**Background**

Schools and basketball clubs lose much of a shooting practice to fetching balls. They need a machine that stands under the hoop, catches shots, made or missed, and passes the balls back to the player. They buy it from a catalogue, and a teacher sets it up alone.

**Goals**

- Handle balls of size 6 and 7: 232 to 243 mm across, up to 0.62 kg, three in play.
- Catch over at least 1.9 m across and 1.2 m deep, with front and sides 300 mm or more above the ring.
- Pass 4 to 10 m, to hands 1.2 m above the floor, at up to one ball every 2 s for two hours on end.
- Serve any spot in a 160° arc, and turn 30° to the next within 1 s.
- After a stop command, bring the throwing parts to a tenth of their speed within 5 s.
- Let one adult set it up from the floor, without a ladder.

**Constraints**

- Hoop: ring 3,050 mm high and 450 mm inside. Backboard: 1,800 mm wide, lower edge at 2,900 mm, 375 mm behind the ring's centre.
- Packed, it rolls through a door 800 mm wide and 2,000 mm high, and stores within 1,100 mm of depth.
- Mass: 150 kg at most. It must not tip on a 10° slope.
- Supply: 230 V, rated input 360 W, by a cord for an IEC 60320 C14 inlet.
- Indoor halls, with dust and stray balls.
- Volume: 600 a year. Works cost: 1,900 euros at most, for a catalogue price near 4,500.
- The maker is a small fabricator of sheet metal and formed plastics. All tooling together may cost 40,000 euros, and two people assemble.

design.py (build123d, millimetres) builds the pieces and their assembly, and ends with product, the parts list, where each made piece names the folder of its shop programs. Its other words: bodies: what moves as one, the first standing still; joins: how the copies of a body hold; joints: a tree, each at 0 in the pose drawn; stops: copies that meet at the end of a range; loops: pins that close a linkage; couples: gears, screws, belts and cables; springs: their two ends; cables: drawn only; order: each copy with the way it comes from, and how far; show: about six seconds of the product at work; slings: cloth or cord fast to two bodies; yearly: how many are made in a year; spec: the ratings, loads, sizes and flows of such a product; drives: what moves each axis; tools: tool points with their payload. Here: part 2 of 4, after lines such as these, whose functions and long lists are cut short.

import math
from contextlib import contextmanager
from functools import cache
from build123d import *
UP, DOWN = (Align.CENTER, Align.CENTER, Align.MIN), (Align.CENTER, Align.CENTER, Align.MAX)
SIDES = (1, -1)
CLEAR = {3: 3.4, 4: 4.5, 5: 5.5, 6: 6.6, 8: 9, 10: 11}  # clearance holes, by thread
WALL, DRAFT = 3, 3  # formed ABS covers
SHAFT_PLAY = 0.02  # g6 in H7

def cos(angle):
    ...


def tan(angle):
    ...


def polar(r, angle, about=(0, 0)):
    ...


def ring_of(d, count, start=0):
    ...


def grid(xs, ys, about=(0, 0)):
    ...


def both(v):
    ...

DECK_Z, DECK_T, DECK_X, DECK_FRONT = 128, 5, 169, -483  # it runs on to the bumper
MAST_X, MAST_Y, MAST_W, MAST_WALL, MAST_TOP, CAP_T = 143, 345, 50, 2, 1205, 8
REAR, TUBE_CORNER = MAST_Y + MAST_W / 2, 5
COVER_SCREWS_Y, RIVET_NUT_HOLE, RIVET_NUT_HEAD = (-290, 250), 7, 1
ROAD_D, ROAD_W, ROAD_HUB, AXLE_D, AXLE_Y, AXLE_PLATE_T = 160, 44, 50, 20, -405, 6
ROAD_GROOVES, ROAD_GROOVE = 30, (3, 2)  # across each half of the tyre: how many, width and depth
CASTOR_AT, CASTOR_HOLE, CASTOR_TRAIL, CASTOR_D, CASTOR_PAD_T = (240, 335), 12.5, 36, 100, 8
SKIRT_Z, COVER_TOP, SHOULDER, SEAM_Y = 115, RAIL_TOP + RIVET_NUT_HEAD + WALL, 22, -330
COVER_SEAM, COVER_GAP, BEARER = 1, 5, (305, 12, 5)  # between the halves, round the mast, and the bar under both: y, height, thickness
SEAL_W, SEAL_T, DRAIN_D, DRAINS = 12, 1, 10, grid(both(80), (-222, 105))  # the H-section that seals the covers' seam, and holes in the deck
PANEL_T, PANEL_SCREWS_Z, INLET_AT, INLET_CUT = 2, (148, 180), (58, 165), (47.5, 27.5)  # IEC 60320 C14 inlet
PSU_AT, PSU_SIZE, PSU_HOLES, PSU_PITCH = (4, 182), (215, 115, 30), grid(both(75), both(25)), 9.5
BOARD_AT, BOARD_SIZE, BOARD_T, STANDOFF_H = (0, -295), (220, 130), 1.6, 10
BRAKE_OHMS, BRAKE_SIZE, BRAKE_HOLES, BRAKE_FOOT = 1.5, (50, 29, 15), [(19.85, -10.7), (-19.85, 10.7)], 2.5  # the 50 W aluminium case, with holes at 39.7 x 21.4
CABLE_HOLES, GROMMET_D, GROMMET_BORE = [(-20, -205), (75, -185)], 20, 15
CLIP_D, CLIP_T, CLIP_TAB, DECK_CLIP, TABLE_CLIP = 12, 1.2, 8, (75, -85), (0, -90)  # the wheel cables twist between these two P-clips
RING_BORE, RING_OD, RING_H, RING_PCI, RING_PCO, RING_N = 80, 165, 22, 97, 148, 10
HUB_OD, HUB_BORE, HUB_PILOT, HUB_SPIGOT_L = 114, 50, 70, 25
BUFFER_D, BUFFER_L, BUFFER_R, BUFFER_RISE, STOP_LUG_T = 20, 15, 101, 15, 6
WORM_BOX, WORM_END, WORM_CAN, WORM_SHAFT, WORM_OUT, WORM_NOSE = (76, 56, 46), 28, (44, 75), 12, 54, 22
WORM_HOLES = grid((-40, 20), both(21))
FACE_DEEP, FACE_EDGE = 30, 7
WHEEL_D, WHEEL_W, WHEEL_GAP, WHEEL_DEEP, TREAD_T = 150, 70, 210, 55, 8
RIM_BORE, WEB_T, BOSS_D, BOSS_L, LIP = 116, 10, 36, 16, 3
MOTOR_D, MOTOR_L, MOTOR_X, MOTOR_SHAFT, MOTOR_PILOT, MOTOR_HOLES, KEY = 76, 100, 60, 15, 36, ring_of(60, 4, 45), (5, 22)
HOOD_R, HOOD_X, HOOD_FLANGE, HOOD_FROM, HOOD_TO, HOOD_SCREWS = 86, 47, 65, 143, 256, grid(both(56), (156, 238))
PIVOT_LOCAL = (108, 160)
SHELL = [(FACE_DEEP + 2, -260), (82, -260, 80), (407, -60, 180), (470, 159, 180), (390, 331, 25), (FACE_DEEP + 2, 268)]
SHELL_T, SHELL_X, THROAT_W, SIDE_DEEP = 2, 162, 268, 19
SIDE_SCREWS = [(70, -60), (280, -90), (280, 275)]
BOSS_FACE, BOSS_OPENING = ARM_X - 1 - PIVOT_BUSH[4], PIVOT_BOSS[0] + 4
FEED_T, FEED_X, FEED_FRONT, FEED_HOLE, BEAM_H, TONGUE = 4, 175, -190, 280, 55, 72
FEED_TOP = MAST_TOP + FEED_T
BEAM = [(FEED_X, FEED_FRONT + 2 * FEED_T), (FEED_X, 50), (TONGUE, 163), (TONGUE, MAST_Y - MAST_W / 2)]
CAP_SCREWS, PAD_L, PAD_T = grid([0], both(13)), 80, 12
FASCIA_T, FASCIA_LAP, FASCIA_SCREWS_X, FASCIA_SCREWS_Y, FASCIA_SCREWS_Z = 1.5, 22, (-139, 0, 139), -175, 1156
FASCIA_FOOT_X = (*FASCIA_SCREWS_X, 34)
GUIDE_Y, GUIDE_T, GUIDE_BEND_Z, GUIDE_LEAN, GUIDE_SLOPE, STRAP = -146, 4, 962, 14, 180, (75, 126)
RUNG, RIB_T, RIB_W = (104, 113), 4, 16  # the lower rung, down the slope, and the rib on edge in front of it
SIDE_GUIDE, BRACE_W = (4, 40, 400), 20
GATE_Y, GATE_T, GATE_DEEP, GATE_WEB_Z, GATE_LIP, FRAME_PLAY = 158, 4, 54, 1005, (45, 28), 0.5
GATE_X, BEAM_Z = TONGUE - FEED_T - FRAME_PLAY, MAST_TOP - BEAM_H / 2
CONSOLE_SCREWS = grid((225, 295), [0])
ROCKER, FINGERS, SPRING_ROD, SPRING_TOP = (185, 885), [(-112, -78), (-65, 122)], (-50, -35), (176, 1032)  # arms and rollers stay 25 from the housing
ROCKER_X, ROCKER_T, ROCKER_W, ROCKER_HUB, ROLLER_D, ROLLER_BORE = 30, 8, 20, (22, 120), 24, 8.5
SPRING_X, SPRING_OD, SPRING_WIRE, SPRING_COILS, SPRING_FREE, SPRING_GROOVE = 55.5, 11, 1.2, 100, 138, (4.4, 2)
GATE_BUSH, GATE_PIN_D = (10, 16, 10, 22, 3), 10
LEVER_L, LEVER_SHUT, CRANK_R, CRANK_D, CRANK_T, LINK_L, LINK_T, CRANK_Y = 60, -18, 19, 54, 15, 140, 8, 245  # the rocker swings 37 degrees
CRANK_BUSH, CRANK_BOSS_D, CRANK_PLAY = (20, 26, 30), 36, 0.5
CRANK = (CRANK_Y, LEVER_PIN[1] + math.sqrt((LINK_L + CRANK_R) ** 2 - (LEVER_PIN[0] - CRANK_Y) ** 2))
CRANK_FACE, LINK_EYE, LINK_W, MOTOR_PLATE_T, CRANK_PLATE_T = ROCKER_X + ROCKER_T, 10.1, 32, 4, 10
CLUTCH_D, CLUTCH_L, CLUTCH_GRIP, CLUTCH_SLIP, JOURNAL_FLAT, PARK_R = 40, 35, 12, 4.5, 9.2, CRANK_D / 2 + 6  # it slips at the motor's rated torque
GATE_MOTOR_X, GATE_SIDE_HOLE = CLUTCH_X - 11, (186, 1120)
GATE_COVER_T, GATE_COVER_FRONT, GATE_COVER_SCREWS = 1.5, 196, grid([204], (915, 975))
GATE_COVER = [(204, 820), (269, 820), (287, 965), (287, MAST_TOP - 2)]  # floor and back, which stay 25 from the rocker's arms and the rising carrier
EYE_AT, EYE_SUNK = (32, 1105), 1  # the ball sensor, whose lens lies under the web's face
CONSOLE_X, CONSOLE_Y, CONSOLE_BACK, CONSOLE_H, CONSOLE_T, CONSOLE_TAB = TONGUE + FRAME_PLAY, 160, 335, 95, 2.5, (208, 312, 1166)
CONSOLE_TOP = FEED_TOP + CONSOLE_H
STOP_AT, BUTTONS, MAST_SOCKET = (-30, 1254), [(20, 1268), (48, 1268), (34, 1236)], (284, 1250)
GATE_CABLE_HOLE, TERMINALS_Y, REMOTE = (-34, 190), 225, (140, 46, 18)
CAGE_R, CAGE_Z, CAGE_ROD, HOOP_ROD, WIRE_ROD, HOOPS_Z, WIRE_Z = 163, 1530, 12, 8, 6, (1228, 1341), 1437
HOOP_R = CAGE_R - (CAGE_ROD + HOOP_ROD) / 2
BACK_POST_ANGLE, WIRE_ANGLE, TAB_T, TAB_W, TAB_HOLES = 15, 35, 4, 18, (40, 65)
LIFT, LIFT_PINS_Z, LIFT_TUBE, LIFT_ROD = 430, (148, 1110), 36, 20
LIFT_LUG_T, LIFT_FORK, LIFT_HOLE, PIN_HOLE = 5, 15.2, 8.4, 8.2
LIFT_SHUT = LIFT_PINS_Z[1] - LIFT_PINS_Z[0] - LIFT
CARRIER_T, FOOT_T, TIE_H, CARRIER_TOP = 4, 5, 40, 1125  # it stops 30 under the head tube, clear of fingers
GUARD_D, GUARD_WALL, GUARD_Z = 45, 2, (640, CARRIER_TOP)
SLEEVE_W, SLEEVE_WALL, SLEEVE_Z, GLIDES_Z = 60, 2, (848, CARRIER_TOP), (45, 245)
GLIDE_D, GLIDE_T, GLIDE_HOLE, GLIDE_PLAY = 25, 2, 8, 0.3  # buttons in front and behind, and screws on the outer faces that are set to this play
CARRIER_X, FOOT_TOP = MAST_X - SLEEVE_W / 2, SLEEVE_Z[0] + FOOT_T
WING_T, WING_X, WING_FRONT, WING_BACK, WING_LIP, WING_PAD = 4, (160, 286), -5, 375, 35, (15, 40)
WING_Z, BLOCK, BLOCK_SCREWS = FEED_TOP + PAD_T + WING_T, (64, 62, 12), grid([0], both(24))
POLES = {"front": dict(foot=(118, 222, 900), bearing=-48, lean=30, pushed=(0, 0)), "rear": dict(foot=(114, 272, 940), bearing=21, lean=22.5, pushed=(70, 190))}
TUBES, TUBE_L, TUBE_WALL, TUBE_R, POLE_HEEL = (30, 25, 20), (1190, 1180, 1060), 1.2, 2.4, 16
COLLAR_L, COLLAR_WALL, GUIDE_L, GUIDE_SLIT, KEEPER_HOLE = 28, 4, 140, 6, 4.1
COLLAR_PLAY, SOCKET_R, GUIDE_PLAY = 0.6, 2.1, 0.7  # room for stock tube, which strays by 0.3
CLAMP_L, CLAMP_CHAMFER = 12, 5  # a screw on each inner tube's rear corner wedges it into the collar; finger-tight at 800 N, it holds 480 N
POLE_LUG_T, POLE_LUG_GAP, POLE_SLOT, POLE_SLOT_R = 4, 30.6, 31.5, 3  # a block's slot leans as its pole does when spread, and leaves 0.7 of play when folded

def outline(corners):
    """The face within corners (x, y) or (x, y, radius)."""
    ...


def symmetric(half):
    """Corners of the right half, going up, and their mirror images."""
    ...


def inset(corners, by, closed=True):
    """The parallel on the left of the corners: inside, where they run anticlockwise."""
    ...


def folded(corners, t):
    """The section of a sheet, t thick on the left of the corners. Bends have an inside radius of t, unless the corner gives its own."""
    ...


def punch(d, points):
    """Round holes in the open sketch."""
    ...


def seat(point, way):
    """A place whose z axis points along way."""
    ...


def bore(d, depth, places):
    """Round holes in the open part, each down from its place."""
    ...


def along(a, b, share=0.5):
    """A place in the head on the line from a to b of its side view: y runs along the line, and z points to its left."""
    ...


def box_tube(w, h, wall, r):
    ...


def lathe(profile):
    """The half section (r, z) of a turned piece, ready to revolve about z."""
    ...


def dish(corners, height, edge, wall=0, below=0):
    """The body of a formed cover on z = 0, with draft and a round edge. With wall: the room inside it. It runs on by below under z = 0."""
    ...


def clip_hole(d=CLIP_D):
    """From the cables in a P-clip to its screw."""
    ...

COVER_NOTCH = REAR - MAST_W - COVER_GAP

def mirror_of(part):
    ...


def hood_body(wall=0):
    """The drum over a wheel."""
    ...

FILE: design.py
def make_hood():
    with BuildPart() as hood:
        add(hood_body())
        split(bisect_by=Plane.XY)
        split(bisect_by=Plane.XZ.offset(-HOOD_FROM), keep=Keep.BOTTOM)
        with Locations((0, (HOOD_FROM + HOOD_TO) / 2)):
            Box(2 * HOOD_FLANGE, HOOD_TO - HOOD_FROM, WALL, align=UP)
        add(hood_body(WALL), mode=Mode.SUBTRACT)
        bore(CLEAR[3], WALL, [(x, y, WALL) for x, y in HOOD_SCREWS])
    return hood.part


@cache
def side_body(wall=0, below=0):
    """A side cover's body; it runs on in front, where it is trimmed."""
    rim = inset(SHELL, -6.5, closed=False)
    lead = math.degrees(math.atan2(rim[5][1] - rim[4][1], rim[5][0] - rim[4][0]))
    return dish([(-10, rim[0][1], 15), *rim[1:5], (*polar(45, lead, rim[5]), 15)], SIDE_DEEP, 8, wall, below)


def make_side_cover_right():
    with BuildPart() as cover:
        add(side_body())
        split(bisect_by=Plane.YZ.offset(FACE_DEEP + 1))
        add(side_body(WALL, 10), mode=Mode.SUBTRACT)
        bore(CLEAR[5], 2 * WALL, [(x, y, SIDE_DEEP) for x, y in SIDE_SCREWS])
        bore(BOSS_OPENING, 2 * WALL, [(*PIVOT_LOCAL, SIDE_DEEP)])
    return cover.part


def make_side_cover_left():
    with BuildPart() as cover:
        add(mirror_of(make_side_cover_right()))
    return cover.part


# ---- Feeder frame: it reaches forward from the mast's top, and carries gate, console and cage
MAST_SCREWS = [(s * MAST_X + x, MAST_Y + y) for s in SIDES for x, y in CAP_SCREWS]
SIDE_POSTS = [(s * CAGE_R, 0) for s in SIDES]
BACK_POSTS = [polar(CAGE_R, 90 + s * BACK_POST_ANGLE) for s in SIDES]
SIDE_TAB_SCREWS = [(x, y - d) for x, y in SIDE_POSTS for d in TAB_HOLES]
BACK_TAB_SCREWS = [(x, y + d) for x, y in BACK_POSTS for d in TAB_HOLES]
TERMINAL_SCREWS = grid(both(40), [TERMINALS_Y])
HEAD_TUBE_L = 2 * MAST_X - MAST_W - 6
GATE_BOTTOM = ROCKER[1] - 18
KNEE = (GUIDE_Y, GUIDE_BEND_Z)
TOE = polar(GUIDE_SLOPE, GUIDE_LEAN - 90, KNEE)
RIB = along(TOE, KNEE, 1 - sum(RUNG) / 2 / GUIDE_SLOPE) * Pos(0, 0, GUIDE_T)


def make_feeder_deck():
    bend, end = FEED_FRONT + 2 * FEED_T, MAST_X + MAST_W / 2
    with BuildPart() as deck:
        with BuildSketch():
            add(outline(symmetric([(FEED_X, bend), (*BEAM[1], 2 * FEED_T), (*BEAM[2], FEED_T), (*BEAM[3], 5), (end, BEAM[3][1], 5), (end, REAR, 5)])))
            punch(FEED_HOLE, [(0, 0)])
            punch(CLEAR[8], MAST_SCREWS)
            punch(CLEAR[5], SIDE_TAB_SCREWS)
            punch(GROMMET_D, [GATE_CABLE_HOLE])
            punch(3, TERMINAL_SCREWS)
            punch(4, grid(FASCIA_SCREWS_X, [FASCIA_SCREWS_Y]))
        extrude(amount=FEED_T)
        extrude(Plane.YZ * folded([(bend + 5, FEED_T), (FEED_FRONT, FEED_T), (FEED_FRONT, -BEAM_H)], FEED_T), FEED_X, both=True)
        bore(4, FEED_T, [seat((x, FEED_FRONT, FASCIA_SCREWS_Z - MAST_TOP), (0, -1, 0)) for x in FASCIA_FOOT_X])
    return deck.part


def make_feeder_beam():
    """Left and right are one piece, turned over."""
    with BuildPart() as beam:
        extrude(folded(BEAM, FEED_T), BEAM_H / 2, both=True)
        bore(4, FEED_T, [seat((TONGUE, y, z), (1, 0, 0)) for y, z in CONSOLE_SCREWS])
    return beam.part


def make_head_tube():
    with BuildPart() as tube:
        extrude(box_tube(MAST_W, MAST_W, MAST_WALL, TUBE_CORNER), HEAD_TUBE_L / 2, both=True)
    return tube.part


def make_mast_pad():
    """It stiffens the feeder deck from the head tube to the screws on the upright, and carries a wing's rear end."""
    with BuildPart() as pad:
        with BuildSketch():
            with Locations(((MAST_W - PAD_L) / 2, 0)):
                RectangleRounded(PAD_L, MAST_W, TUBE_CORNER)
            punch(CLEAR[8], CAP_SCREWS)
        extrude(amount=PAD_T)
    return pad.part


def make_fascia():
    """It wraps the deck's front edge, and is screwed on top and at its foot."""
    y, z = FEED_FRONT - FASCIA_T, FEED_TOP + FASCIA_T
    with BuildPart() as fascia:
        extrude(Plane.YZ * folded([(FEED_FRONT + FASCIA_LAP, z), (y, z), (y, MAST_TOP - BEAM_H)], FASCIA_T), FEED_X, both=True)
        bore(CLEAR[4], FASCIA_T, [Pos(x, FASCIA_SCREWS_Y, z) for x in FASCIA_SCREWS_X] + [seat((x, y, FASCIA_SCREWS_Z), (0, -1, 0)) for x in FASCIA_FOOT_X])
    return fascia.part


def make_front_guide():
    """Two straps, joined by two rungs and a middle bar, that lead the ball back onto the swivel's axis, clear of the upper wheel."""
    inner, outer = STRAP
    with BuildPart() as guide:
        extrude(Plane.YZ * folded([TOE, KNEE, (GUIDE_Y, MAST_TOP)], GUIDE_T), outer, both=True)
        with BuildSketch(Plane.XZ):
            with Locations((0, MAST_TOP)):
                RectangleRounded(2 * inner, 2 * (MAST_TOP - GUIDE_BEND_Z - 18), 5)
            with Locations(*grid(both(36), [GUIDE_BEND_Z - 7])):
                Rectangle(50, 30)
        extrude(amount=200, mode=Mode.SUBTRACT)
        with BuildSketch(Plane(along(TOE, KNEE, 1))):
            with Locations(*grid(both(36), [-RUNG[0]])):
                Rectangle(50, RUNG[0] - 10, align=(Align.CENTER, Align.MIN))
            with Locations((0, -GUIDE_SLOPE)):
                Rectangle(122, 2 * (GUIDE_SLOPE - RUNG[1]))
                for s in SIDES:
                    add(outline([(s * 112, -1), (s * (outer + 1), -1), (s * (outer + 1), 60)]))
                    add(outline([(s * 60, -1), (s * 85, -1), (s * 60, 16)]))
        extrude(amount=10, both=True, mode=Mode.SUBTRACT)
    return guide.part


def make_guide_rib():
    with BuildPart() as rib:
        with BuildSketch():
            Rectangle(FEED_HOLE, RIB_W, align=(Align.CENTER, Align.MIN))
        extrude(amount=RIB_T / 2, both=True)
    return rib.part


def make_side_guide():
    """A strap beside the ball, and a brace to the rib's end, which takes the front guide's share of a falling ball."""
    t, wide, long = SIDE_GUIDE
    _, y, z = (RIB * Pos(0, 0, RIB_W / 2)).position
    with BuildPart() as guide:
        with BuildSketch():
            add(outline(symmetric([(wide / 2, -long, 15), (wide / 2, 0)])))
            SlotCenterPoint((y / 2, (z - MAST_TOP - BRACE_W) / 2), (0, -BRACE_W), BRACE_W)
        extrude(amount=t)
    return guide.part


def make_gate_housing():
    """A channel, whose web ends in a lip that is bent back."""
    back, (half, deep), bend = GATE_Y + GATE_DEEP, GATE_LIP, GATE_WEB_Z + 2 * GATE_T
    with BuildPart() as housing:
        extrude(Pos(0, 0, GATE_BOTTOM) * folded([(-GATE_X, back), (-GATE_X, GATE_Y), (GATE_X, GATE_Y), (GATE_X, back)], GATE_T), MAST_TOP - GATE_BOTTOM, dir=(0, 0, 1))
        with BuildSketch(Plane.YZ):
            add(outline([(GATE_Y - 1, bend + GATE_T), (GATE_Y + 12, bend + GATE_T, 3), (GATE_Y + 12, GATE_BOTTOM, 15), (back, GATE_BOTTOM, 15), (back, MAST_TOP), (GATE_Y - 1, MAST_TOP)]))
            punch(GATE_PIN_D, [ROCKER])
            punch(CLEAR[5], [SPRING_TOP])
            punch(4, GATE_COVER_SCREWS)
        extrude(amount=GATE_X + 1, both=True, mode=Mode.INTERSECT)
        extrude(Plane.YZ * folded([(GATE_Y, bend + GATE_T), (GATE_Y, GATE_WEB_Z), (GATE_Y + deep, GATE_WEB_Z)], GATE_T), half, both=True)
        bore(12, GATE_T, [seat((EYE_AT[0], GATE_Y, EYE_AT[1]), (0, -1, 0))])
        bore(GROMMET_D, GATE_T, [seat((-GATE_X, *GATE_SIDE_HOLE), (-1, 0, 0))])
    return housing.part


WEB_Y, DECK_UP = GATE_Y + GATE_T - CRANK_Y, CRANK[1] - MAST_TOP  # from the crank's axis, with x down


def make_gate_motor_plate():
    """About the motor's shaft, which is z; x points down. It hangs from web and deck, and is cut away for the spring."""
    with BuildPart() as plate:
        with BuildSketch():
            add(outline([(DECK_UP, WEB_Y), (-26, WEB_Y), (-26, -50, 5), (30, -50, 6), (30, 31, 6), (-60, 31, 30), (DECK_UP, -15)]))
            add(outline([(DECK_UP + 20, WEB_Y + 12, 8), (-65, WEB_Y + 12, 8), (-65, -5, 8), (DECK_UP + 20, -32, 8)]), mode=Mode.SUBTRACT)  # the cable's way
            punch(WORM_NOSE + 2, [(0, 0)])  # the coupling centres the motor before its screws are tightened
            punch(CLEAR[5], WORM_HOLES)
        extrude(amount=MOTOR_PLATE_T)
    return plate.part


def make_crank_plate():
    """It stands on the web from the lip to the deck, close behind the crank. A driver reaches the motor's screws through it."""
    foot = CRANK[1] - GATE_WEB_Z - 2 * GATE_T
    with BuildPart() as plate:
        with BuildSketch():
            add(outline([(DECK_UP, WEB_Y), (foot, WEB_Y), (foot, -52, 6), (31, -34, 8), (31, 32, 8), (-51, 32, 8), (-80, -35, 40), (DECK_UP, WEB_Y + 20)]))
            punch(CRANK_BOSS_D + 0.3, [(0, 0)])
            punch(7, WORM_HOLES)
            punch(8, [(-PARK_R, 0)])
        extrude(amount=CRANK_PLATE_T)
    return plate.part


def make_crank_boss():
    """The crank runs in a bush of its own in here, so a ball's blow, 1600 N in the link, does not bend the motor's shaft."""
    with BuildPart() as boss:
        with BuildSketch():
            Circle(CRANK_BOSS_D / 2)
            punch(CRANK_BUSH[1], [(0, 0)])
        extrude(amount=CRANK_BUSH[2])
    return boss.part


def make_gate_cover():
    """A tray over crank, link and lever, whose sides lap the housing's flanges. The left one ends under the motor."""
    t, ((_, floor), (heel, _), (back, knee), (_, top)) = GATE_COVER_T, GATE_COVER
    x, low, high = GATE_X + t, knee + 4 * t, MAST_TOP - BEAM_H - 1
    motor, rim = CRANK[1] - WORM_END - 3, back - 3 * t
    with BuildPart() as cover:
        extrude(Pos(0, 0, floor) * folded([(x, GATE_COVER_FRONT), (x, back), (-x, back), (-x, GATE_COVER_FRONT)], t), high - floor, dir=(0, 0, 1))
        with BuildSketch(Plane.YZ):
            add(outline([(GATE_COVER_FRONT, floor, 5), (heel, floor, 3), (rim, low - 5 * t), (rim, low), (back + 1, low), (back + 1, high), (GATE_COVER_FRONT, high, 5)]))
            punch(CLEAR[4], GATE_COVER_SCREWS)
        extrude(amount=x, both=True, mode=Mode.INTERSECT)
        extrude(Plane.YZ.offset(-x) * outline([(GATE_Y, motor), (CRANK_Y + WORM_BOX[1] / 2 + 2, motor, 5), (CRANK_Y + WORM_BOX[1] / 2 + 2, top), (GATE_Y, top)]), t, dir=(1, 0, 0), mode=Mode.SUBTRACT)
        extrude(Plane.YZ * folded(GATE_COVER, t), x - 3 * t, both=True)
    return cover.part


def rocker_outline(tail):
    """Its lower roller holds the first ball; before that lets go, the upper one bars the next."""
    with BuildSketch() as arm:
        for end in FINGERS + tail:
            SlotCenterPoint((end[0] / 2, end[1] / 2), end, ROCKER_W)
        Circle(19)
        punch(ROCKER_HUB[0] + 0.3, [(0, 0)])
        punch(8.3, FINGERS)
        punch(WIRE_ROD + 0.3, [SPRING_ROD])
    return arm.sketch


def make_rocker_arm():
    with BuildPart() as arm:
        extrude(rocker_outline([]), ROCKER_T)
    return arm.part


def make_rocker_lever():
    """The other arm, with a tail for the link."""
    tail = polar(LEVER_L, LEVER_SHUT)
    with BuildPart() as lever:
        extrude(rocker_outline([tail]), ROCKER_T)
        bore(8, ROCKER_T, [(*tail, ROCKER_T)])
    return lever.part


def make_rocker_hub():
    with BuildPart() as hub:
        with BuildSketch():
            Circle(ROCKER_HUB[0] / 2)
            punch(GATE_BUSH[1], [(0, 0)])
        extrude(amount=ROCKER_HUB[1] / 2, both=True)
    return hub.part


ROLLER_L, SPRING_ROD_L = 2 * ROCKER_X - 1, 2 * (SPRING_X + 6)


def make_roller():
    """It turns freely on its bolt, so no ball wedges against the guide."""
    with BuildPart() as roller:
        with BuildSketch():
            Circle(ROLLER_D / 2)
            punch(ROLLER_BORE, [(0, 0)])
        extrude(amount=ROLLER_L / 2, both=True)
    return roller.part


def make_spring_rod():
    r, (d, w) = WIRE_ROD / 2, SPRING_GROOVE
    half = [(r, SPRING_X - w / 2), (d / 2, SPRING_X - w / 2), (d / 2, SPRING_X + w / 2), (r, SPRING_X + w / 2), (r, SPRING_ROD_L / 2), (0, SPRING_ROD_L / 2)]
    with BuildPart() as rod:
        revolve(lathe([(x, -z) for x, z in reversed(half)] + half), Axis.Z)
    return rod.part


GATE_PIN_FIT, CLIP_X, CLIP_GROOVE = GATE_PIN_D - 0.04, GATE_X + 0.6, (8, 1.05)
GATE_PIN_END = CLIP_X + 4


def make_gate_pin():
    r, end, (groove, w) = GATE_PIN_FIT / 2, GATE_PIN_END, CLIP_GROOVE
    half = [(r, CLIP_X), (groove / 2, CLIP_X), (groove / 2, CLIP_X + w), (r, CLIP_X + w), (r, end - 1), (r - 1, end), (0, end)]
    with BuildPart() as pin:
        revolve(lathe([(x, -z) for x, z in reversed(half)] + half), Axis.Z)
    return pin.part


JOURNAL_L = CRANK_BUSH[2] + 2 * CRANK_PLAY + CLUTCH_GRIP
JOURNAL_BORE = (WORM_SHAFT + 0.5, GATE_MOTOR_X + WORM_OUT + 1 - (CRANK_FACE - CRANK_T - JOURNAL_L))


def make_crank():
    """About its face: a disc, and a journal with a flat for the coupling. The motor's shaft ends in the journal, clear of it."""
    r, end, (wide, deep) = CRANK_BUSH[0] / 2 - SHAFT_PLAY, -CRANK_T - JOURNAL_L, JOURNAL_BORE
    with BuildPart() as crank:
        revolve(lathe([(wide / 2, end), (r - 0.5, end), (r, end + 0.5), (r, -CRANK_T), (CRANK_D / 2, -CRANK_T), (CRANK_D / 2, 0), (0, 0), (0, end + deep + wide / 2 * tan(20)), (wide / 2, end + deep)]), Axis.Z)
        with Locations((JOURNAL_FLAT, 0, end)):
            Box(2, 2 * r, CLUTCH_GRIP - 2, align=(Align.MIN, Align.CENTER, Align.MIN), mode=Mode.SUBTRACT)
        bore(8, CRANK_T, [(-CRANK_R, 0, 0)])
        bore(8, 19, [seat((CRANK_D / 2, 0, -CRANK_T / 2), (1, 0, 0))])  # the screw that the park sensor sees
    return crank.part


def make_link():
    with BuildPart() as link:
        with BuildSketch():
            SlotCenterPoint((-LINK_L / 2, 0), (0, 0), LINK_W)
            punch(LINK_EYE, [(0, 0), (-LINK_L, 0)])
        extrude(amount=LINK_T)
    return link.part


SPRING_LOW = (ROCKER[0] + SPRING_ROD[0], ROCKER[1] + SPRING_ROD[1])
SPRING_L = math.dist(SPRING_LOW, SPRING_TOP) - (WIRE_ROD + 5) / 2


def make_gate_spring():
    with BuildPart() as spring:
        with BuildSketch():
            Circle(SPRING_OD / 2)
            punch(SPRING_OD - 2 * SPRING_WIRE, [(0, 0)])
        extrude(amount=SPRING_L)
    return spring.part


def make_console():
    """An upturned tray, with z = 0 on the feeder deck; its tabs reach down over the beams."""
    x, t, (y0, y1, low) = CONSOLE_X + CONSOLE_T, CONSOLE_T, CONSOLE_TAB
    front, back, low = CONSOLE_Y + 3 * t, CONSOLE_BACK - 3 * t, low - FEED_TOP
    with BuildPart() as console:
        extrude(Plane.XZ.offset(-front) * folded([(x, low), (x, CONSOLE_H), (-x, CONSOLE_H), (-x, low)], t), back - front, dir=(0, 1, 0))
        with BuildSketch(Plane.YZ):
            add(outline([(front, 0), (y0, 0), (y0, low, 5), (y1, low, 5), (y1, 0), (back, 0), (back, CONSOLE_H + 1), (front, CONSOLE_H + 1)]))
            punch(CLEAR[4], [(y, BEAM_Z + z - FEED_TOP) for y, z in CONSOLE_SCREWS])
        extrude(amount=x + 1, both=True, mode=Mode.INTERSECT)
        extrude(Plane.YZ * folded([(CONSOLE_BACK, 0), (CONSOLE_BACK, CONSOLE_H), (CONSOLE_Y, CONSOLE_H), (CONSOLE_Y, 0)], t), x - 3 * t, both=True)
        bore(CLEAR[5], t, [(*p, CONSOLE_H) for p in BACK_TAB_SCREWS])
        bore(22.3, t, [seat((STOP_AT[0], CONSOLE_BACK, STOP_AT[1] - FEED_TOP), (0, 1, 0))])  # IEC 60947-5-1 panel hole
        bore(16.2, t, [seat((bx, CONSOLE_BACK, z - FEED_TOP), (0, 1, 0)) for bx, z in BUTTONS] + [seat((x, MAST_SOCKET[0], MAST_SOCKET[1] - FEED_TOP), (1, 0, 0))])
    return console.part


# ---- Cage
POST_TOP = CAGE_Z - CAGE_ROD / 2
SIDE_POST_L, BACK_POST_L, WIRE_L = POST_TOP - FEED_TOP - TAB_T, POST_TOP - CONSOLE_TOP - TAB_T, POST_TOP - HOOPS_Z[0] + HOOP_ROD
CROSS_WIRE_R, CROSS_WIRE_TURN = CAGE_R - (CAGE_ROD + WIRE_ROD) / 2, 2 * WIRE_ANGLE + 4


def make_cage_rim():
    with BuildPart() as rim:
        Torus(CAGE_R, CAGE_ROD / 2)
    return rim.part


def make_cage_hoop():
    with BuildPart() as hoop:
        Torus(HOOP_R, HOOP_ROD / 2)
    return hoop.part


def make_cross_wire():
    with BuildPart() as wire:
        with BuildSketch(Plane.XZ), Locations((CROSS_WIRE_R, 0)):
            Circle(WIRE_ROD / 2)
        revolve(axis=Axis.Z, revolution_arc=CROSS_WIRE_TURN)
    return wire.part


def make_side_post():
    with BuildPart() as post:
        Cylinder(CAGE_ROD / 2, SIDE_POST_L, align=UP)
    return post.part


def make_cage_stay():
    """It doubles a side post up to the middle hoop."""
    with BuildPart() as stay:
        Cylinder(HOOP_ROD / 2, HOOPS_Z[1] - FEED_TOP - TAB_T, align=UP)
    return stay.part


def make_back_post():
    with BuildPart() as post:
        Cylinder(CAGE_ROD / 2, BACK_POST_L, align=UP)
    return post.part


def make_cage_wire():
    with BuildPart() as wire:
        Cylinder(WIRE_ROD / 2, WIRE_L, align=UP)
    return wire.part


def make_cage_tab():
    with BuildPart() as tab:
        with BuildSketch():
            SlotCenterPoint((0, TAB_HOLES[1] / 2), (0, 0), TAB_W)
            punch(CLEAR[5], grid([0], TAB_HOLES))
        extrude(amount=TAB_T)
    return tab.part


# ---- Pole carrier: it slides on the uprights, and the lift pushes it up by the bright guard tube.
# The poles are hinged on it and run through blocks on the fixed wings, so they spread as it rises and fold as it sinks, like an umbrella's ribs
SLEEVE_L, GUARD_L = SLEEVE_Z[1] - SLEEVE_Z[0], GUARD_Z[1] - GUARD_Z[0]


def make_sleeve():
    """The tube's seam lies on the inner face, which has no glide."""
    with BuildPart() as sleeve:
        extrude(box_tube(SLEEVE_W, SLEEVE_W, SLEEVE_WALL, TUBE_CORNER), SLEEVE_L)
        bore(CLEAR[10], 5, [seat((SLEEVE_W / 2, 0, z), (1, 0, 0)) for z in GLIDES_Z])
        bore(GLIDE_HOLE, SLEEVE_W, [seat((0, SLEEVE_W / 2, z), (0, 1, 0)) for z in GLIDES_Z])
    return sleeve.part


def make_carrier_plate():
    high = CARRIER_TOP - FOOT_TOP
    with BuildPart() as plate:
        with BuildSketch():
            Rectangle(2 * CARRIER_X, high, align=(Align.CENTER, Align.MIN))
            with Locations(*grid(both(58), [high / 2])):
                RectangleRounded(60, high - 64, 10, mode=Mode.SUBTRACT)
            punch(LIFT_HOLE, [(0, LIFT_PINS_Z[1] - FOOT_TOP)])
        extrude(amount=CARRIER_T)
    return plate.part


def make_carrier_tie():
    with BuildPart() as tie:
        with BuildSketch():
            Rectangle(2 * CARRIER_X, TIE_H, align=(Align.CENTER, Align.MAX))
            punch(LIFT_HOLE, [(0, LIFT_PINS_Z[1] - CARRIER_TOP)])
        extrude(amount=CARRIER_T)
    return tie.part


def make_foot_plate():
    front, back = MAST_Y - SLEEVE_W / 2, MAST_Y - GUARD_D / 2
    with BuildPart() as plate:
        with BuildSketch():
            add(outline(symmetric([(86, 298, 10), (86, 194, 10), (152, 194, 10), (152, front), (CARRIER_X, front), (CARRIER_X, back)])))
        extrude(amount=FOOT_T)
    return plate.part


def pole_lug(pole):
    rise = POLES[pole]["foot"][2] - FOOT_TOP
    with BuildSketch() as lug:
        add(outline(symmetric([(16, -rise), (13, 13, 12)])))
        punch(8.3, [(0, 0)])
    return lug.sketch


def make_front_lug():
    with BuildPart() as lug:
        extrude(pole_lug("front"), POLE_LUG_T)
    return lug.part


def make_rear_lug():
    with BuildPart() as lug:
        extrude(pole_lug("rear"), POLE_LUG_T)
    return lug.part


def block_slot(pole):
    """The near and the far end of a block's slot on the wing, in plan from the pole's hinge. The pole's weight lays it against the far one."""
    p = POLES[pole]
    far = (WING_Z - p["foot"][2]) * tan(p["lean"]) + TUBES[0] / 2 / cos(p["lean"])
    return far - POLE_SLOT / cos(p["lean"]), far


def block_place(pole, s=1, out=None):
    """A place on the wing, out from a pole's hinge, with x along its lean: the middle of its block, unless out is given."""
    p = POLES[pole]
    middle = sum(block_slot(pole)) / 2 + BLOCK[2] / 2 * tan(p["lean"])
    return Pos(s * p["foot"][0], p["foot"][1], WING_Z) * Rot(0, 0, s * p["bearing"] + 90 - s * 90) * Pos(out or middle, 0)


def folded_lean(pole):
    """A pole's lean with the lift right down."""
    far, rise = block_slot(pole)[1], WING_Z - POLES[pole]["foot"][2] + LIFT
    return math.degrees(math.atan2(far, rise) - math.asin(TUBES[0] / 2 / math.hypot(far, rise)))


def block_seat(pole):
    """A block's underside, seen from the middle of its slot with z along the pole."""
    return Rot(0, -POLES[pole]["lean"], 0) * Pos(0, 0, -BLOCK[2] / 2)


def block_plate(pole):
    with BuildPart() as plate:
        with BuildSketch(block_seat(pole)):
            RectangleRounded(*BLOCK[:2], 20)
            punch(CLEAR[5], BLOCK_SCREWS)
        extrude(amount=BLOCK[2])
    return plate.part

def pole_block(pole):
    with BuildPart() as block:
        add(block_plate(pole))
        with BuildSketch():
            RectangleRounded(POLE_SLOT, POLE_SLOT, POLE_SLOT_R)
        extrude(amount=POLE_SLOT, both=True, mode=Mode.SUBTRACT)
    return block.part


def make_front_block():
    return pole_block("front")


def make_rear_block():
    return pole_block("rear")


def make_wing_pad():
    with BuildPart() as pad:
        with BuildSketch():
            RectangleRounded(*WING_PAD, 3)
        extrude(amount=PAD_T)
    return pad.part


def make_wing_right():
    t, (inner, outer), notch = WING_T, WING_X, FEED_X + 5
    x, y = outer - 2.5 * t, WING_FRONT + 3 * t
    with BuildPart() as wing:
        with BuildSketch():
            add(outline([(notch, y), (x, y), (x, WING_BACK), (inner, WING_BACK, 5), (inner, y + 8, 3), (notch, y + 8, 3)]))
            for pole in POLES:
                near, far = block_slot(pole)
                with Locations(Pos(0, 0, -WING_Z) * block_place(pole, out=(near + far) / 2 - 1)):
                    RectangleRounded(far - near + 6, POLE_SLOT + 2, 3, mode=Mode.SUBTRACT)
                with Locations(Pos(0, 0, -WING_Z) * block_place(pole)):
                    punch(5, BLOCK_SCREWS)
        extrude(amount=-t)
        extrude(Plane.XZ.offset(-y) * folded([(outer, -WING_LIP), (outer, 0), (x, 0)], t), WING_BACK - y, dir=(0, 1, 0))
        extrude(Plane.YZ.offset(notch) * folded([(y, 0), (WING_FRONT, 0), (WING_FRONT, -WING_LIP)], t), x - notch, dir=(1, 0, 0))
    return wing.part


def make_wing_left():
    with BuildPart() as wing:
        add(mirror_of(make_wing_right()))
    return wing.part


def make_guard_tube():
    with BuildPart() as tube:
        with BuildSketch():
            Circle(GUARD_D / 2)
            punch(GUARD_D - 2 * GUARD_WALL, [(0, 0)])
        extrude(amount=GUARD_L)
        bore(LIFT_HOLE, GUARD_D + 2, [seat((0, GUARD_D / 2 + 1, LIFT_PINS_Z[1] - GUARD_Z[0]), (0, 1, 0))])
    return tube.part


# ---- Poles: three square tubes each. A guide on each inner tube stops against the collar with 154 of overlap
def pole_tube(k):
    return box_tube(TUBES[k], TUBES[k], TUBE_WALL, TUBE_R)


def keeper_seat(across, z):
    return seat((0, across / 2, z - COLLAR_L / 4), (0, 1, 0))


def clamp_seat(r):
    return Rot(0, 0, 45) * seat((0, r, COLLAR_L / 4), (0, 1, 0))


def make_lower_tube():
    with BuildPart() as tube:
        extrude(pole_tube(0), TUBE_L[0])
        bore(PIN_HOLE, TUBES[0], [seat((0, TUBES[0] / 2, POLE_HEEL), (0, 1, 0))])
        bore(KEEPER_HOLE, 3, [Rot(0, 0, turn) * keeper_seat(TUBES[0], TUBE_L[0]) for turn in (0, -90)])  # one for each hand
    return tube.part


def make_middle_tube():
    with BuildPart() as tube:
        extrude(pole_tube(1), TUBE_L[1])
        bore(KEEPER_HOLE, 3, [keeper_seat(TUBES[1], TUBE_L[1])])
    return tube.part


def make_top_tube():
    with BuildPart() as tube:
        extrude(pole_tube(2), TUBE_L[2])
    return tube.part


def collar_section(k):
    """The outside and the bore of the extrusion for the collar on tube k: the bore guides the next tube."""
    outer, inner = TUBES[k] / 2 + COLLAR_WALL, (TUBES[k + 1] + COLLAR_PLAY) / 2
    outside = [(-outer, -outer, 5), (outer, -outer, 5), (outer, outer, 5), (CLAMP_CHAMFER - outer, outer), (-outer, outer - CLAMP_CHAMFER)]
    return outline(outside), outline(symmetric([(inner, -inner, 1.5), (inner, inner, 1.5)]))


def collar(k):
    half = TUBES[k] / 2 + COLLAR_WALL
    with BuildPart() as piece:
        outside, inside = collar_section(k)
        extrude(outside - inside, COLLAR_L / 2, both=True)
        with BuildSketch():
            RectangleRounded(TUBES[k] + COLLAR_PLAY, TUBES[k] + COLLAR_PLAY, SOCKET_R)
        extrude(amount=-COLLAR_L / 2, mode=Mode.SUBTRACT)
        bore(4, half, [keeper_seat(2 * half, 0)])
        bore(6, half, [clamp_seat(half / cos(45))])
    return piece.part


def make_lower_collar():
    return collar(0)


def make_upper_collar():
    return collar(1)


def guide_section(k):
    """The profile on tube k. Its slit lets it spring over the tube, and passes the outer tube's seam and the tip of the keeper screw, which holds the collar on."""
    outer, inner, slit = TUBES[k - 1] / 2 - TUBE_WALL - GUIDE_PLAY / 2, TUBES[k] / 2 + 0.05, GUIDE_SLIT / 2
    return outline(symmetric([(outer, -outer, 2.8), (outer, outer, 2.8), (slit, outer), (slit, inner), (inner, inner, 2), (inner, -inner, 2)]))


def make_lower_guide():
    with BuildPart() as guide:
        extrude(guide_section(1), GUIDE_L, dir=(0, 0, 1))
    return guide.part


def make_upper_guide():
    with BuildPart() as guide:
        extrude(guide_section(2), GUIDE_L, dir=(0, 0, 1))
    return guide.part


# ---- Bought parts, modelled simply to their sizes
HEADS = {"ISO4762": {3: (5.5, 3, 2.5), 4: (7, 4, 3), 5: (8.5, 5, 4), 6: (10, 6, 5), 8: (13, 8, 6)},
         "ISO7380": {3: (5.7, 1.65, 2), 4: (7.6, 2.2, 2.5), 5: (9.5, 2.75, 3), 6: (10.5, 3.3, 4), 8: (14, 4.4, 5)}}  # across, high, key
PITCH = {3: 0.5, 4: 0.7, 5: 0.8, 6: 1, 8: 1.25, 10: 1.5, 12: 1.75}


def socket(key, top, deep):
    """A hexagon socket in the open part."""
    extrude(Pos(0, 0, top) * outline(ring_of(key / cos(30), 6)), deep, dir=(0, 0, -1), mode=Mode.SUBTRACT)


def make_screw(standard, d, length):
    across, high, key = HEADS[standard][d]
    head = [(across / 2, 0.9 * high), (0.45 * across, high)] if standard == "ISO4762" else [(across / 2, 0.15 * high), (0.45 * across, 0.4 * high), (0.34 * across, 0.78 * high), (0.2 * across, high)]
    with BuildPart() as screw:
        revolve(lathe([(0, -length), (d / 2 - 0.6, -length), (d / 2, 0.6 - length), (d / 2, 0), (across / 2, 0), *head, (0, high)]), Axis.Z)
        socket(key, high, 0.55 * high)
    return screw.part


def make_set_screw(d, length):
    with BuildPart() as screw:
        revolve(lathe([(0, -length), (d / 2 - 0.6, -length), (d / 2, 0.6 - length), (d / 2, 0), (0, 0)]), Axis.Z)
        socket(d / 2, 0, 2.3)
    return screw.part


def make_lock_nut(d):
    key, hexagon, high = {3: (5.5, 2.4, 3.9), 5: (8, 4.7, 6.2), 6: (10, 5.2, 7), 8: (13, 6.8, 9.2)}[d]
    with BuildPart() as nut:
        extrude(outline(ring_of(key / cos(30), 6)), hexagon)
        Cylinder(0.47 * key, high, align=UP)
        Cylinder(d / 2, high, align=UP, mode=Mode.SUBTRACT)
    return nut.part


def make_flange_nut():
    with BuildPart() as nut:
        extrude(outline(ring_of(18 / cos(30), 6)), 12)
        Cylinder(13, 1.8, align=UP)
        Cylinder(6, 12, align=UP, mode=Mode.SUBTRACT)
    return nut.part


def make_weld_nut(d, across, high):
    with BuildPart() as nut:
        with BuildSketch():
            Rectangle(across, across)
            punch(d, [(0, 0)])
        extrude(amount=high)
    return nut.part


def make_glide():
    """A head inside the sleeve, and a split barb through its wall."""
    r, wall = GLIDE_HOLE / 2 - 0.05, SLEEVE_WALL + 0.1
    with BuildPart() as glide:
        revolve(lathe([(0, -wall - 3), (r - 0.6, -wall - 3), (r + 0.45, -wall), (r, -wall), (r, 0), (GLIDE_D / 2, 0), (GLIDE_D / 2 - 1.5, GLIDE_T), (0, GLIDE_T)]), Axis.Z)
        Box(2.5, GLIDE_HOLE + 2, wall + 3, align=DOWN, mode=Mode.SUBTRACT)
    return glide.part


GLIDE_SCREW_D = 10  # thread, major diameter
GLIDE_SCREW_L = 20  # length with the tip
GLIDE_SCREW_PITCH = 1.5  # thread pitch, coarse
GLIDE_SCREW_KEY = 5  # hexagon socket, across flats
GLIDE_SCREW_SOCKET = 6  # socket depth
GLIDE_SCREW_TIP = 5  # tip diameter
GLIDE_SCREW_OUT = 2.5  # how far the tip stands out
GLIDE_SCREW_IN = 2.2  # how deep the tip sits in the screw


def make_glide_screw_screw():
    up = (Align.CENTER, Align.CENTER, Align.MIN)
    with BuildPart() as screw:
        with Locations((0, 0, GLIDE_SCREW_OUT)):
            Cylinder(GLIDE_SCREW_D / 2, GLIDE_SCREW_L - GLIDE_SCREW_OUT, align=up)
        chamfer(screw.edges().filter_by(GeomType.CIRCLE), 0.6 * GLIDE_SCREW_PITCH)
        with Locations((0, 0, GLIDE_SCREW_OUT)):
            Cylinder(GLIDE_SCREW_TIP / 2, GLIDE_SCREW_IN, align=up, mode=Mode.SUBTRACT)
        with BuildSketch(Plane.XY.offset(GLIDE_SCREW_L)):
            RegularPolygon(GLIDE_SCREW_KEY / 2, 6, major_radius=False)
        extrude(amount=-GLIDE_SCREW_SOCKET, mode=Mode.SUBTRACT)
    return screw.part


def make_glide_screw_tip():
    with BuildPart() as tip:
        Cylinder(GLIDE_SCREW_TIP / 2, GLIDE_SCREW_OUT + GLIDE_SCREW_IN, align=(Align.CENTER, Align.CENTER, Align.MIN))
        chamfer(tip.edges().sort_by(Axis.Z)[0], 0.08 * GLIDE_SCREW_TIP)
    return tip.part


def make_stud(d, length):
    with BuildPart() as stud:
        revolve(lathe([(0, 0), (d / 2, 0), (d / 2, length - 0.6), (d / 2 - 0.6, length), (0, length)]), Axis.Z)
    return stud.part


def make_rivet_nut():
    r, head = RIVET_NUT_HOLE / 2, RIVET_NUT_HEAD
    with BuildPart() as nut:
        revolve(lathe([(2.5, -12), (r - 0.4, -12), (r, -11.6), (r, 0), (5, 0), (5, head), (2.8, head), (2.8, -6.5), (2.5, -6.5)]), Axis.Z)
    return nut.part


def make_spring_anchor():
    at, (d, w) = GATE_X - GATE_T - SPRING_X, SPRING_GROOVE
    with BuildPart() as anchor:
        revolve(lathe([(0, -12), (2.5, -12), (2.5, at - w / 2), (d / 2 - 0.5, at - w / 2), (d / 2 - 0.5, at + w / 2), (2.5, at + w / 2), (2.5, at + 6), (0, at + 6)]), Axis.Z)
        extrude(outline(ring_of(8 / cos(30), 6)), 2.3)
    return anchor.part


def make_washer(inside, outside, t):
    with BuildPart() as washer:
        Cylinder(outside / 2, t, align=UP)
        Cylinder(inside / 2, t, align=UP, mode=Mode.SUBTRACT)
    return washer.part


def make_e_clip():
    with BuildPart() as clip:
        with BuildSketch():
            Circle(8)
            Circle(4, mode=Mode.SUBTRACT)
            add(outline([(0, 3.26), (0, -3.26), (3, -3.26), (8, -5), (8, 5), (3, 3.26)]), mode=Mode.SUBTRACT)
        extrude(amount=1)
    return clip.part


def make_shoulder_screw(length):
    with BuildPart() as screw:
        revolve(lathe([(0, -13), (3.25, -13), (4, -12.25), (4, -2.8), (3.1, -2.8), (3.1, 0), (5, 0), (5, length), (8, length), (8, length + 6.4), (7.4, length + 7), (0, length + 7)]), Axis.Z)
        socket(5, length + 7, 4.2)
    return screw.part


def make_thumb_screw(d, length):
    r, high = 2 * d, d - 1
    with BuildPart() as screw:
        revolve(lathe([(0, -length), (d / 2 - 0.5, -length), (d / 2, 0.5 - length), (d / 2, 0), (r - 0.5, 0), (r, 0.5), (r, high - 0.5), (r - 0.5, high), (0, high)]), Axis.Z)
        with PolarLocations(r, 24):
            Box(0.8, 0.8, high, rotation=(0, 0, 45), align=UP, mode=Mode.SUBTRACT)
    return screw.part


def make_star_knob():
    with BuildPart() as knob:
        with BuildSketch(Plane.XY.offset(17)) as star:
            Circle(25)
            punch(15, ring_of(56, 7))
            fillet(star.vertices(), 3)
        extrude(amount=17)
        Cylinder(9, 17, align=UP)
        Cylinder(5, 20, align=DOWN)
    return knob.part


def make_bush(inside, outside, length, flange, t):
    r = (outside + 0.04) / 2  # r7 in H7
    with BuildPart() as bush:
        revolve(lathe([(inside / 2, t - length), (r - 0.4, t - length), (r, t - length + 0.4), (r, 0), (flange / 2, 0), (flange / 2, t), (inside / 2 + 0.4, t), (inside / 2, t - 0.4)]), Axis.Z)
    return bush.part


def make_crank_bush():
    inside, outside, length = CRANK_BUSH
    r = (outside + 0.04) / 2  # r7 in H7
    with BuildPart() as bush:
        revolve(lathe([(inside / 2, -length), (r - 0.4, -length), (r, 0.4 - length), (r, 0), (inside / 2 + 0.4, 0), (inside / 2, -0.4)]), Axis.Z)
    return bush.part


SEALS_Y = {"Front": (SEAM_Y + 1, -HUB_OD / 2 - COVER_GAP), "Rear": (HUB_OD / 2 + COVER_GAP, COVER_NOTCH)}


def make_seal(which):
    """Its lips grip the edges of both cover halves."""
    x, web, grip = SEAL_W / 2, COVER_SEAM / 2, 0.05
    half = [(x, -WALL - SEAL_T), (x, grip - WALL), (web, -WALL), (web, 0), (x, -grip), (x, SEAL_T)]
    with BuildPart() as seal:
        extrude(Plane.XZ * outline(symmetric(half)), SEALS_Y[which][1] - SEALS_Y[which][0], dir=(0, 1, 0))
    return seal.part


def make_grommet(panel, hole=GROMMET_BORE):
    r, lip = GROMMET_D / 2, GROMMET_D / 2 + 1.2
    with BuildPart() as grommet:
        revolve(lathe([(hole / 2, -panel - 2), (lip - 1, -panel - 2), (lip, -panel), (r, -panel), (r, 0), (lip, 0), (lip - 1, 2), (hole / 2, 2)]), Axis.Z)
    return grommet.part


def make_buffer():
    with BuildPart() as buffer:
        Cylinder(BUFFER_D / 2, BUFFER_L, align=UP)
        Cylinder(3, 18, align=DOWN)
    return buffer.part


CLUTCH_SCREWS = [(WORM_SHAFT / 2 - 1, 9), (JOURNAL_FLAT, CLUTCH_L - CLUTCH_GRIP / 2 - 1)]  # the flat that each bears on, and its place along the coupling


def make_slip_coupling():
    step, r = CLUTCH_L - CLUTCH_GRIP, CLUTCH_D / 2
    with BuildPart() as coupling:
        revolve(lathe([(WORM_SHAFT / 2, 0), (r - 4, 0), (r - 4, 14), (r, 14), (r, CLUTCH_L), (CRANK_BUSH[0] / 2, CLUTCH_L), (CRANK_BUSH[0] / 2, step), (WORM_SHAFT / 2, step)]), Axis.Z)
        bore(5, r, [seat((r, 0, z), (1, 0, 0)) for _, z in CLUTCH_SCREWS])
    return coupling.part


BRAKE_TAG = (BRAKE_SIZE[0] / 2 + 10, 0, 7)


def make_brake_resistor():
    long, wide, high = BRAKE_SIZE
    with BuildPart() as resistor:
        Box(long, high, high, align=UP)
        for x, y in BRAKE_HOLES:
            with Locations((x, y / 2)):
                Box(long - 2 * abs(x), wide - abs(y), BRAKE_FOOT, align=UP)
        with Locations(seat((0, 0, BRAKE_TAG[2]), (1, 0, 0))):
            Cylinder(1.5, 2 * BRAKE_TAG[0])
        bore(3.2, BRAKE_FOOT, [(x, y, BRAKE_FOOT) for x, y in BRAKE_HOLES])
    return resistor.part


def make_p_clip(d):
    r = d / 2 + CLIP_T
    with BuildPart() as clip:
        with BuildSketch(Plane.XZ):
            Rectangle(clip_hole(d) + 5, 2 * CLIP_T, align=(Align.MIN, Align.MIN))
            with Locations((0, r)):
                Circle(r)
            punch(d, [(0, r)])
        extrude(amount=5, both=True)
        bore(4.4, 2 * CLIP_T, [(clip_hole(d), 0, 2 * CLIP_T)])
    return clip.part


def make_standoff():
    with BuildPart() as standoff:
        extrude(outline(ring_of(5.5 / cos(30), 6)), STANDOFF_H)
        Cylinder(1.5, 6, align=DOWN)
        bore(3, 7, [(0, 0, STANDOFF_H)])
    return standoff.part


def make_ring_terminal():
    with BuildPart() as terminal:
        with BuildSketch():
            Circle(4.8)
            Rectangle(12, 4, align=(Align.MIN, Align.CENTER))
            Circle(2.65, mode=Mode.SUBTRACT)
        extrude(amount=0.8)
        with Locations(seat((8, 0, 2.6), (1, 0, 0))):
            Cylinder(2.6, 10, align=UP)
    return terminal.part


def make_road_wheel_centre():
    rim = ROAD_D / 2 - 17
    with BuildPart() as centre:
        Cylinder(rim, ROAD_W)
        Cylinder(rim - 4.5, ROAD_W, mode=Mode.SUBTRACT)
        Cylinder(rim, 4.5)
        with PolarLocations(rim / 2 + 6, 10):
            Box(rim - 16, 4, ROAD_W - 8)
        Cylinder(19, ROAD_HUB)
        Cylinder(AXLE_D / 2 + 0.15, ROAD_HUB, mode=Mode.SUBTRACT)
    return centre.part


def make_road_wheel_tyre():
    rim, w = ROAD_D / 2 - 17, ROAD_W / 2
    with BuildPart() as tyre:
        revolve(lathe([(rim, -w), (ROAD_D / 2, -w, 7), (ROAD_D / 2, w, 7), (rim, w)]), Axis.Z)
        for s in SIDES:
            with Locations((0, 0, s * (w / 2 + 2))), PolarLocations(ROAD_D / 2, ROAD_GROOVES, s * 90 / ROAD_GROOVES):
                Box(2 * ROAD_GROOVE[1], ROAD_GROOVE[0], w, mode=Mode.SUBTRACT)
    return tyre.part


CASTOR_AXLE = (-CASTOR_TRAIL, 0, CASTOR_D / 2 - DECK_Z)


def make_castor_head():
    with BuildPart() as head:
        revolve(lathe([(0, -9.9), (8.5, -9.9), (8.5, -7.9), (6, -7.9), (6, -5), (25, -5), (25, 0, 2.5), (6, 0), (6, 24), (5, 25), (0, 25)]), Axis.Z)  # king pin, cup and stem
    return head.part


def make_castor_fork():
    x, _, z = CASTOR_AXLE
    with BuildPart() as fork:
        extrude(Plane.YZ * folded([(20.5, -100), (20.5, -5.2), (-20.5, -5.2), (-20.5, -100)], 2.5), 70, both=True)
        extrude(Plane.XZ * outline([(17.5, -5), (-17.5, -5), (x - 14, z - 11, 10), (x + 7, z - 11, 10)]), 30, both=True, mode=Mode.INTERSECT)
        revolve(lathe([(6.1, -7.7), (25, -7.7), (25, -5.2), (6.1, -5.2)]), Axis.Z)  # lower race
        Cylinder(6.1, 40, mode=Mode.SUBTRACT)
        extrude(Plane.XZ * outline([(-14, -22), (-55, -22), (-98, -31.5), (-98, -34.5), (-55, -25), (-14, -25)]), 18.5, both=True)  # brake pedal
        with Locations(seat(CASTOR_AXLE, (0, 1, 0))):
            Cylinder(4, 47)
    return fork.part


def make_castor_wheel():
    with BuildPart() as wheel:
        revolve(lathe([(4.1, -17.8), (11, -17.8), (11, -6), (34, -6), (36, -16), (CASTOR_D / 2, -16, 5), (CASTOR_D / 2, 16, 5), (36, 16), (34, 6), (11, 6), (11, 17.8), (4.1, 17.8)]), Axis.Z)
    return wheel.part


def make_outer_ring():
    with BuildPart() as ring:
        revolve(lathe([(62.25, 0), (RING_OD / 2 - 1, 0), (RING_OD / 2, 1), (RING_OD / 2, RING_H - 1), (RING_OD / 2 - 1, RING_H), (62.25, RING_H), (62.25, 17.2), (68.45, 11), (62.25, 4.8)]), Axis.Z)
        with Locations((0, 0, RING_H)), PolarLocations(RING_PCO / 2, RING_N):
            CounterBoreHole(2.75, 4.75, 5.4)
    return ring.part


def make_inner_ring():
    with BuildPart() as ring:
        revolve(lathe([(RING_BORE / 2 + 1, 0), (61.75, 0), (61.75, 4.8), (62, 4.8), (68.2, 11), (62, 17.2), (61.75, 17.2), (61.75, RING_H), (RING_BORE / 2 + 1, RING_H), (RING_BORE / 2, RING_H - 1), (RING_BORE / 2, 1)]), Axis.Z)
        bore(5, RING_H, [(x, y, RING_H) for x, y in ring_of(RING_PCI, RING_N)])
    return ring.part


WORM_LEAD = (-20, -WORM_BOX[1] / 2 - 6, -WORM_BOX[2] / 2)


def make_gear_motor():
    long, wide, high = WORM_BOX
    with BuildPart() as motor:
        with BuildSketch(), Locations((WORM_END - long / 2, 0)):
            RectangleRounded(long, wide, 5)
        extrude(amount=-high)
        Cylinder(WORM_NOSE / 2, 10, align=UP)
        with Locations(seat((WORM_END - long, 0, -high / 2), (-1, 0, 0))):
            Cylinder(WORM_CAN[0] / 2, WORM_CAN[1], align=UP)
        with Locations(WORM_LEAD):
            Box(20, 6, 10, align=(Align.CENTER, Align.MIN, Align.CENTER))  # keyed socket
        bore(5, 10, [(x, y, 0) for x, y in WORM_HOLES])
        bore(WORM_SHAFT + 0.1, 40, [(0, 0, 10)])
    return motor.part


def make_gear_motor_shaft():
    r = (WORM_SHAFT - SHAFT_PLAY) / 2
    with BuildPart() as shaft:
        revolve(lathe([(0, -30), (r, -30), (r, WORM_OUT - 0.6), (r - 0.6, WORM_OUT), (0, WORM_OUT)]), Axis.Z)
        with Locations((WORM_SHAFT / 2, 0, WORM_OUT)):
            Box(2, WORM_SHAFT, WORM_OUT - 14, align=DOWN, mode=Mode.SUBTRACT)  # flat
    return shaft.part


MOTOR_LEAD = (-MOTOR_D / 2 - 5, 0, MOTOR_L - 12)
HUB_FACE, HUB_WEB = WHEEL_W / 2 + BOSS_L - MOTOR_X, WHEEL_W / 2 - LIP - WEB_T - MOTOR_X  # along the motor's shaft
KEY_AT = (MOTOR_SHAFT / 2 - 3, 0, (HUB_FACE + HUB_WEB) / 2)


def make_wheel_motor():
    r = MOTOR_D / 2
    with BuildPart() as motor:
        revolve(lathe([(10.1, -3), (MOTOR_PILOT / 2, -3), (MOTOR_PILOT / 2, 0), (r, 0), (r, 12), (r - 1, 12), (r - 1, MOTOR_L - 22), (r, MOTOR_L - 22), (r, MOTOR_L, 4), (0, MOTOR_L), (0, 60), (10.1, 60)]), Axis.Z)
        with Locations(MOTOR_LEAD):
            Box(7, 16, 12, align=(Align.MIN, Align.CENTER, Align.CENTER))  # keyed socket
        bore(5, 10, [seat((x, y, 0), (0, 0, -1)) for x, y in MOTOR_HOLES])
    return motor.part


def key_outline():
    return Plane.YZ.offset(KEY_AT[0]) * Pos(0, KEY_AT[2]) * outline(symmetric([(KEY[0] / 2, s * KEY[1] / 2, KEY[0] / 2) for s in (-1, 1)]))


def make_wheel_motor_shaft():
    end, r = HUB_WEB + 0.5, (MOTOR_SHAFT - SHAFT_PLAY) / 2
    with BuildPart() as shaft:
        revolve(lathe([(0, end + 16), (3, end + 16), (3, end), (r - 0.6, end), (r, end + 0.6), (r, HUB_FACE), (10, HUB_FACE), (10, 60), (0, 60)]), Axis.Z)
        extrude(key_outline(), KEY[0], dir=(1, 0, 0), mode=Mode.SUBTRACT)
    return shaft.part


def make_key():
    with BuildPart() as key:
        extrude(key_outline(), KEY[0], dir=(1, 0, 0))
    return key.part


LIFT_LEAD = (-85, -18, 26)


def make_lift_housing():
    with BuildPart() as housing:
        extrude(Plane.XZ * outline(symmetric([(10, -10, 10), (10, 12)])), 10, both=True)
        bore(PIN_HOLE, 20, [seat((0, 10, 0), (0, 1, 0))])
        with BuildSketch(Plane.XY.offset(12)):
            RectangleRounded(44, 44, 5)
        extrude(amount=32)
        with Locations(seat((-22, 0, LIFT_LEAD[2]), (-1, 0, 0))):
            Cylinder(18, 78, align=UP)  # motor
        with Locations((0, 0, 44)):
            Cylinder(LIFT_TUBE / 2, LIFT_SHUT - 64, align=UP)
        bore(LIFT_ROD + 0.2, LIFT_SHUT - 60, [(0, 0, LIFT_SHUT - 20)])
        bore(LIFT_ROD + 8.2, LIFT + 25, [(0, 0, LIFT + 65)])  # the nut's way, which ends the stroke
    return housing.part


def make_lift_rod():
    """About its eye."""
    with BuildPart() as rod:
        revolve(lathe([(0, 45 - LIFT_SHUT), (LIFT_ROD / 2 + 4, 45 - LIFT_SHUT), (LIFT_ROD / 2 + 4, 65 - LIFT_SHUT), (LIFT_ROD / 2, 65 - LIFT_SHUT), (LIFT_ROD / 2, -20), (19.5, -20), (19.5, 11), (17.5, 13), (0, 13)]), Axis.Z)
        bore(PIN_HOLE, 40, [seat((0, 20, 0), (0, 1, 0))])
    return rod.part


def psu_terminal(k):
    """L, N, earth, three of minus and three of plus."""
    return PSU_SIZE[0] / 2 - 8.5, 3 - PSU_SIZE[1] / 2 + (k + 0.5) * PSU_PITCH, PSU_SIZE[2] - 13


def make_supply():
    long, wide, high = PSU_SIZE
    x, y, z = psu_terminal(4)
    with BuildPart() as supply:
        with Locations((-8.5, 0)):
            Box(long - 17, wide, high, align=UP)
        Box(long, wide, 1.5, align=UP)
        with Locations((x - 1, y)):
            Box(15, 9 * PSU_PITCH + 1.5, z, align=UP)
            with GridLocations(0, PSU_PITCH, 1, 10):
                Box(15, 1.5, high - 5, align=UP)
        with Locations(*[psu_terminal(k) for k in range(9)]):
            Cylinder(3.3, 2.5, align=UP)
        with Locations((x - 1, y, high - 5)):
            Box(15, 9 * PSU_PITCH + 1.5, 1.2, align=UP)  # terminal cover
        with Locations((25, 0, high)), GridLocations(12, 0, 9, 1):
            Box(4, 90, 3, mode=Mode.SUBTRACT)
        bore(60, 1.5, [(38 - long / 2, 0, high)])  # fan
        bore(4, 5, [seat((x, y, 0), (0, 0, -1)) for x, y in PSU_HOLES])
    return supply.part


INLET_TABS = {"live": (4, 18, -32), "neutral": (-4, 18, -32), "earth": (0, -11.5, -32)}


def make_inlet():
    high, wide = INLET_CUT
    with BuildPart() as inlet:
        with BuildSketch():
            RectangleRounded(31, 51.5, 2)
        extrude(amount=3)
        with BuildSketch():
            RectangleRounded(wide - 0.4, high - 0.4, 2.3)
        extrude(amount=-24)
        extrude(Pos(0, -13.5, 3) * outline(symmetric([(12.3, -8.3), (12.3, 3.3), (7.3, 8.3)])), 16.5, dir=(0, 0, -1), mode=Mode.SUBTRACT)
        with Locations((-7, -15.5, -14), (7, -15.5, -14), (0, -11.5, -14)):
            Box(2, 4, 15.5, align=UP)
        with Locations(*INLET_TABS.values()):
            Box(0.8, 4.8, 8, align=UP)
        with Locations((0, 0.3, 3)):
            Box(23, 7, 1.5)  # fuse drawer
        extrude(Plane.XZ.offset(-14) * outline([(-8.8, 2), (8.8, 2), (8.8, 6.5), (0, 3.8), (-8.8, 3.8)]), 6.3, both=True)  # rocker
        for s in SIDES:
            extrude(Plane.XZ * outline([(s * (wide / 2 - 0.5), -PANEL_T - 0.1), (s * (wide / 2 + 0.6), -PANEL_T - 0.1), (s * (wide / 2 - 0.5), -PANEL_T - 7)]), 4, both=True)  # snaps
    return inlet.part


def make_inlet_boot():
    """It grips the inlet's body and covers the live tabs; the wires leave by a slot in its end."""
    high, wide = INLET_CUT
    with BuildPart() as boot:
        with BuildSketch(Plane.XY.offset(-10)):
            RectangleRounded(wide + 2.6, high + 2.6, 3.8)
        extrude(amount=-30)
        with BuildSketch(Plane.XY.offset(-10)):
            RectangleRounded(wide - 0.48, high - 0.48, 2.26)
        extrude(amount=-28.5, mode=Mode.SUBTRACT)
        with Locations((0, 3, -40)):
            Box(11.5, 34, 4, mode=Mode.SUBTRACT)
    return boot.part


MAST_PLUG_END = 40 - CONSOLE_T


def make_mast_socket():
    """GX16, with z = 0 on the panel's face."""
    t = CONSOLE_T
    with BuildPart() as shell:
        revolve(lathe([(0, -t - 12), (4.5, -t - 12), (4.5, -t - 7.5), (8, -t - 7.5), (8, -t - 2.5), (9.5, -t - 2.5), (9.5, -t), (8, -t), (8, 11.5 - t), (6.6, 11.5 - t), (6.6, 1 - t), (0, 1 - t)]), Axis.Z)
    return shell.part


def make_mast_plug():
    t, end = CONSOLE_T, MAST_PLUG_END
    with BuildPart() as plug:
        revolve(lathe([(0, 1 - t), (6.45, 1 - t), (6.45, 11.5 - t), (8, 11.5 - t), (8, 5 - t), (9.5, 5 - t), (9.5, 15 - t), (8.5, 15 - t), (8.5, end - 11), (5.5, end - 8), (5.5, end), (0, end)]), Axis.Z)
    return plug.part
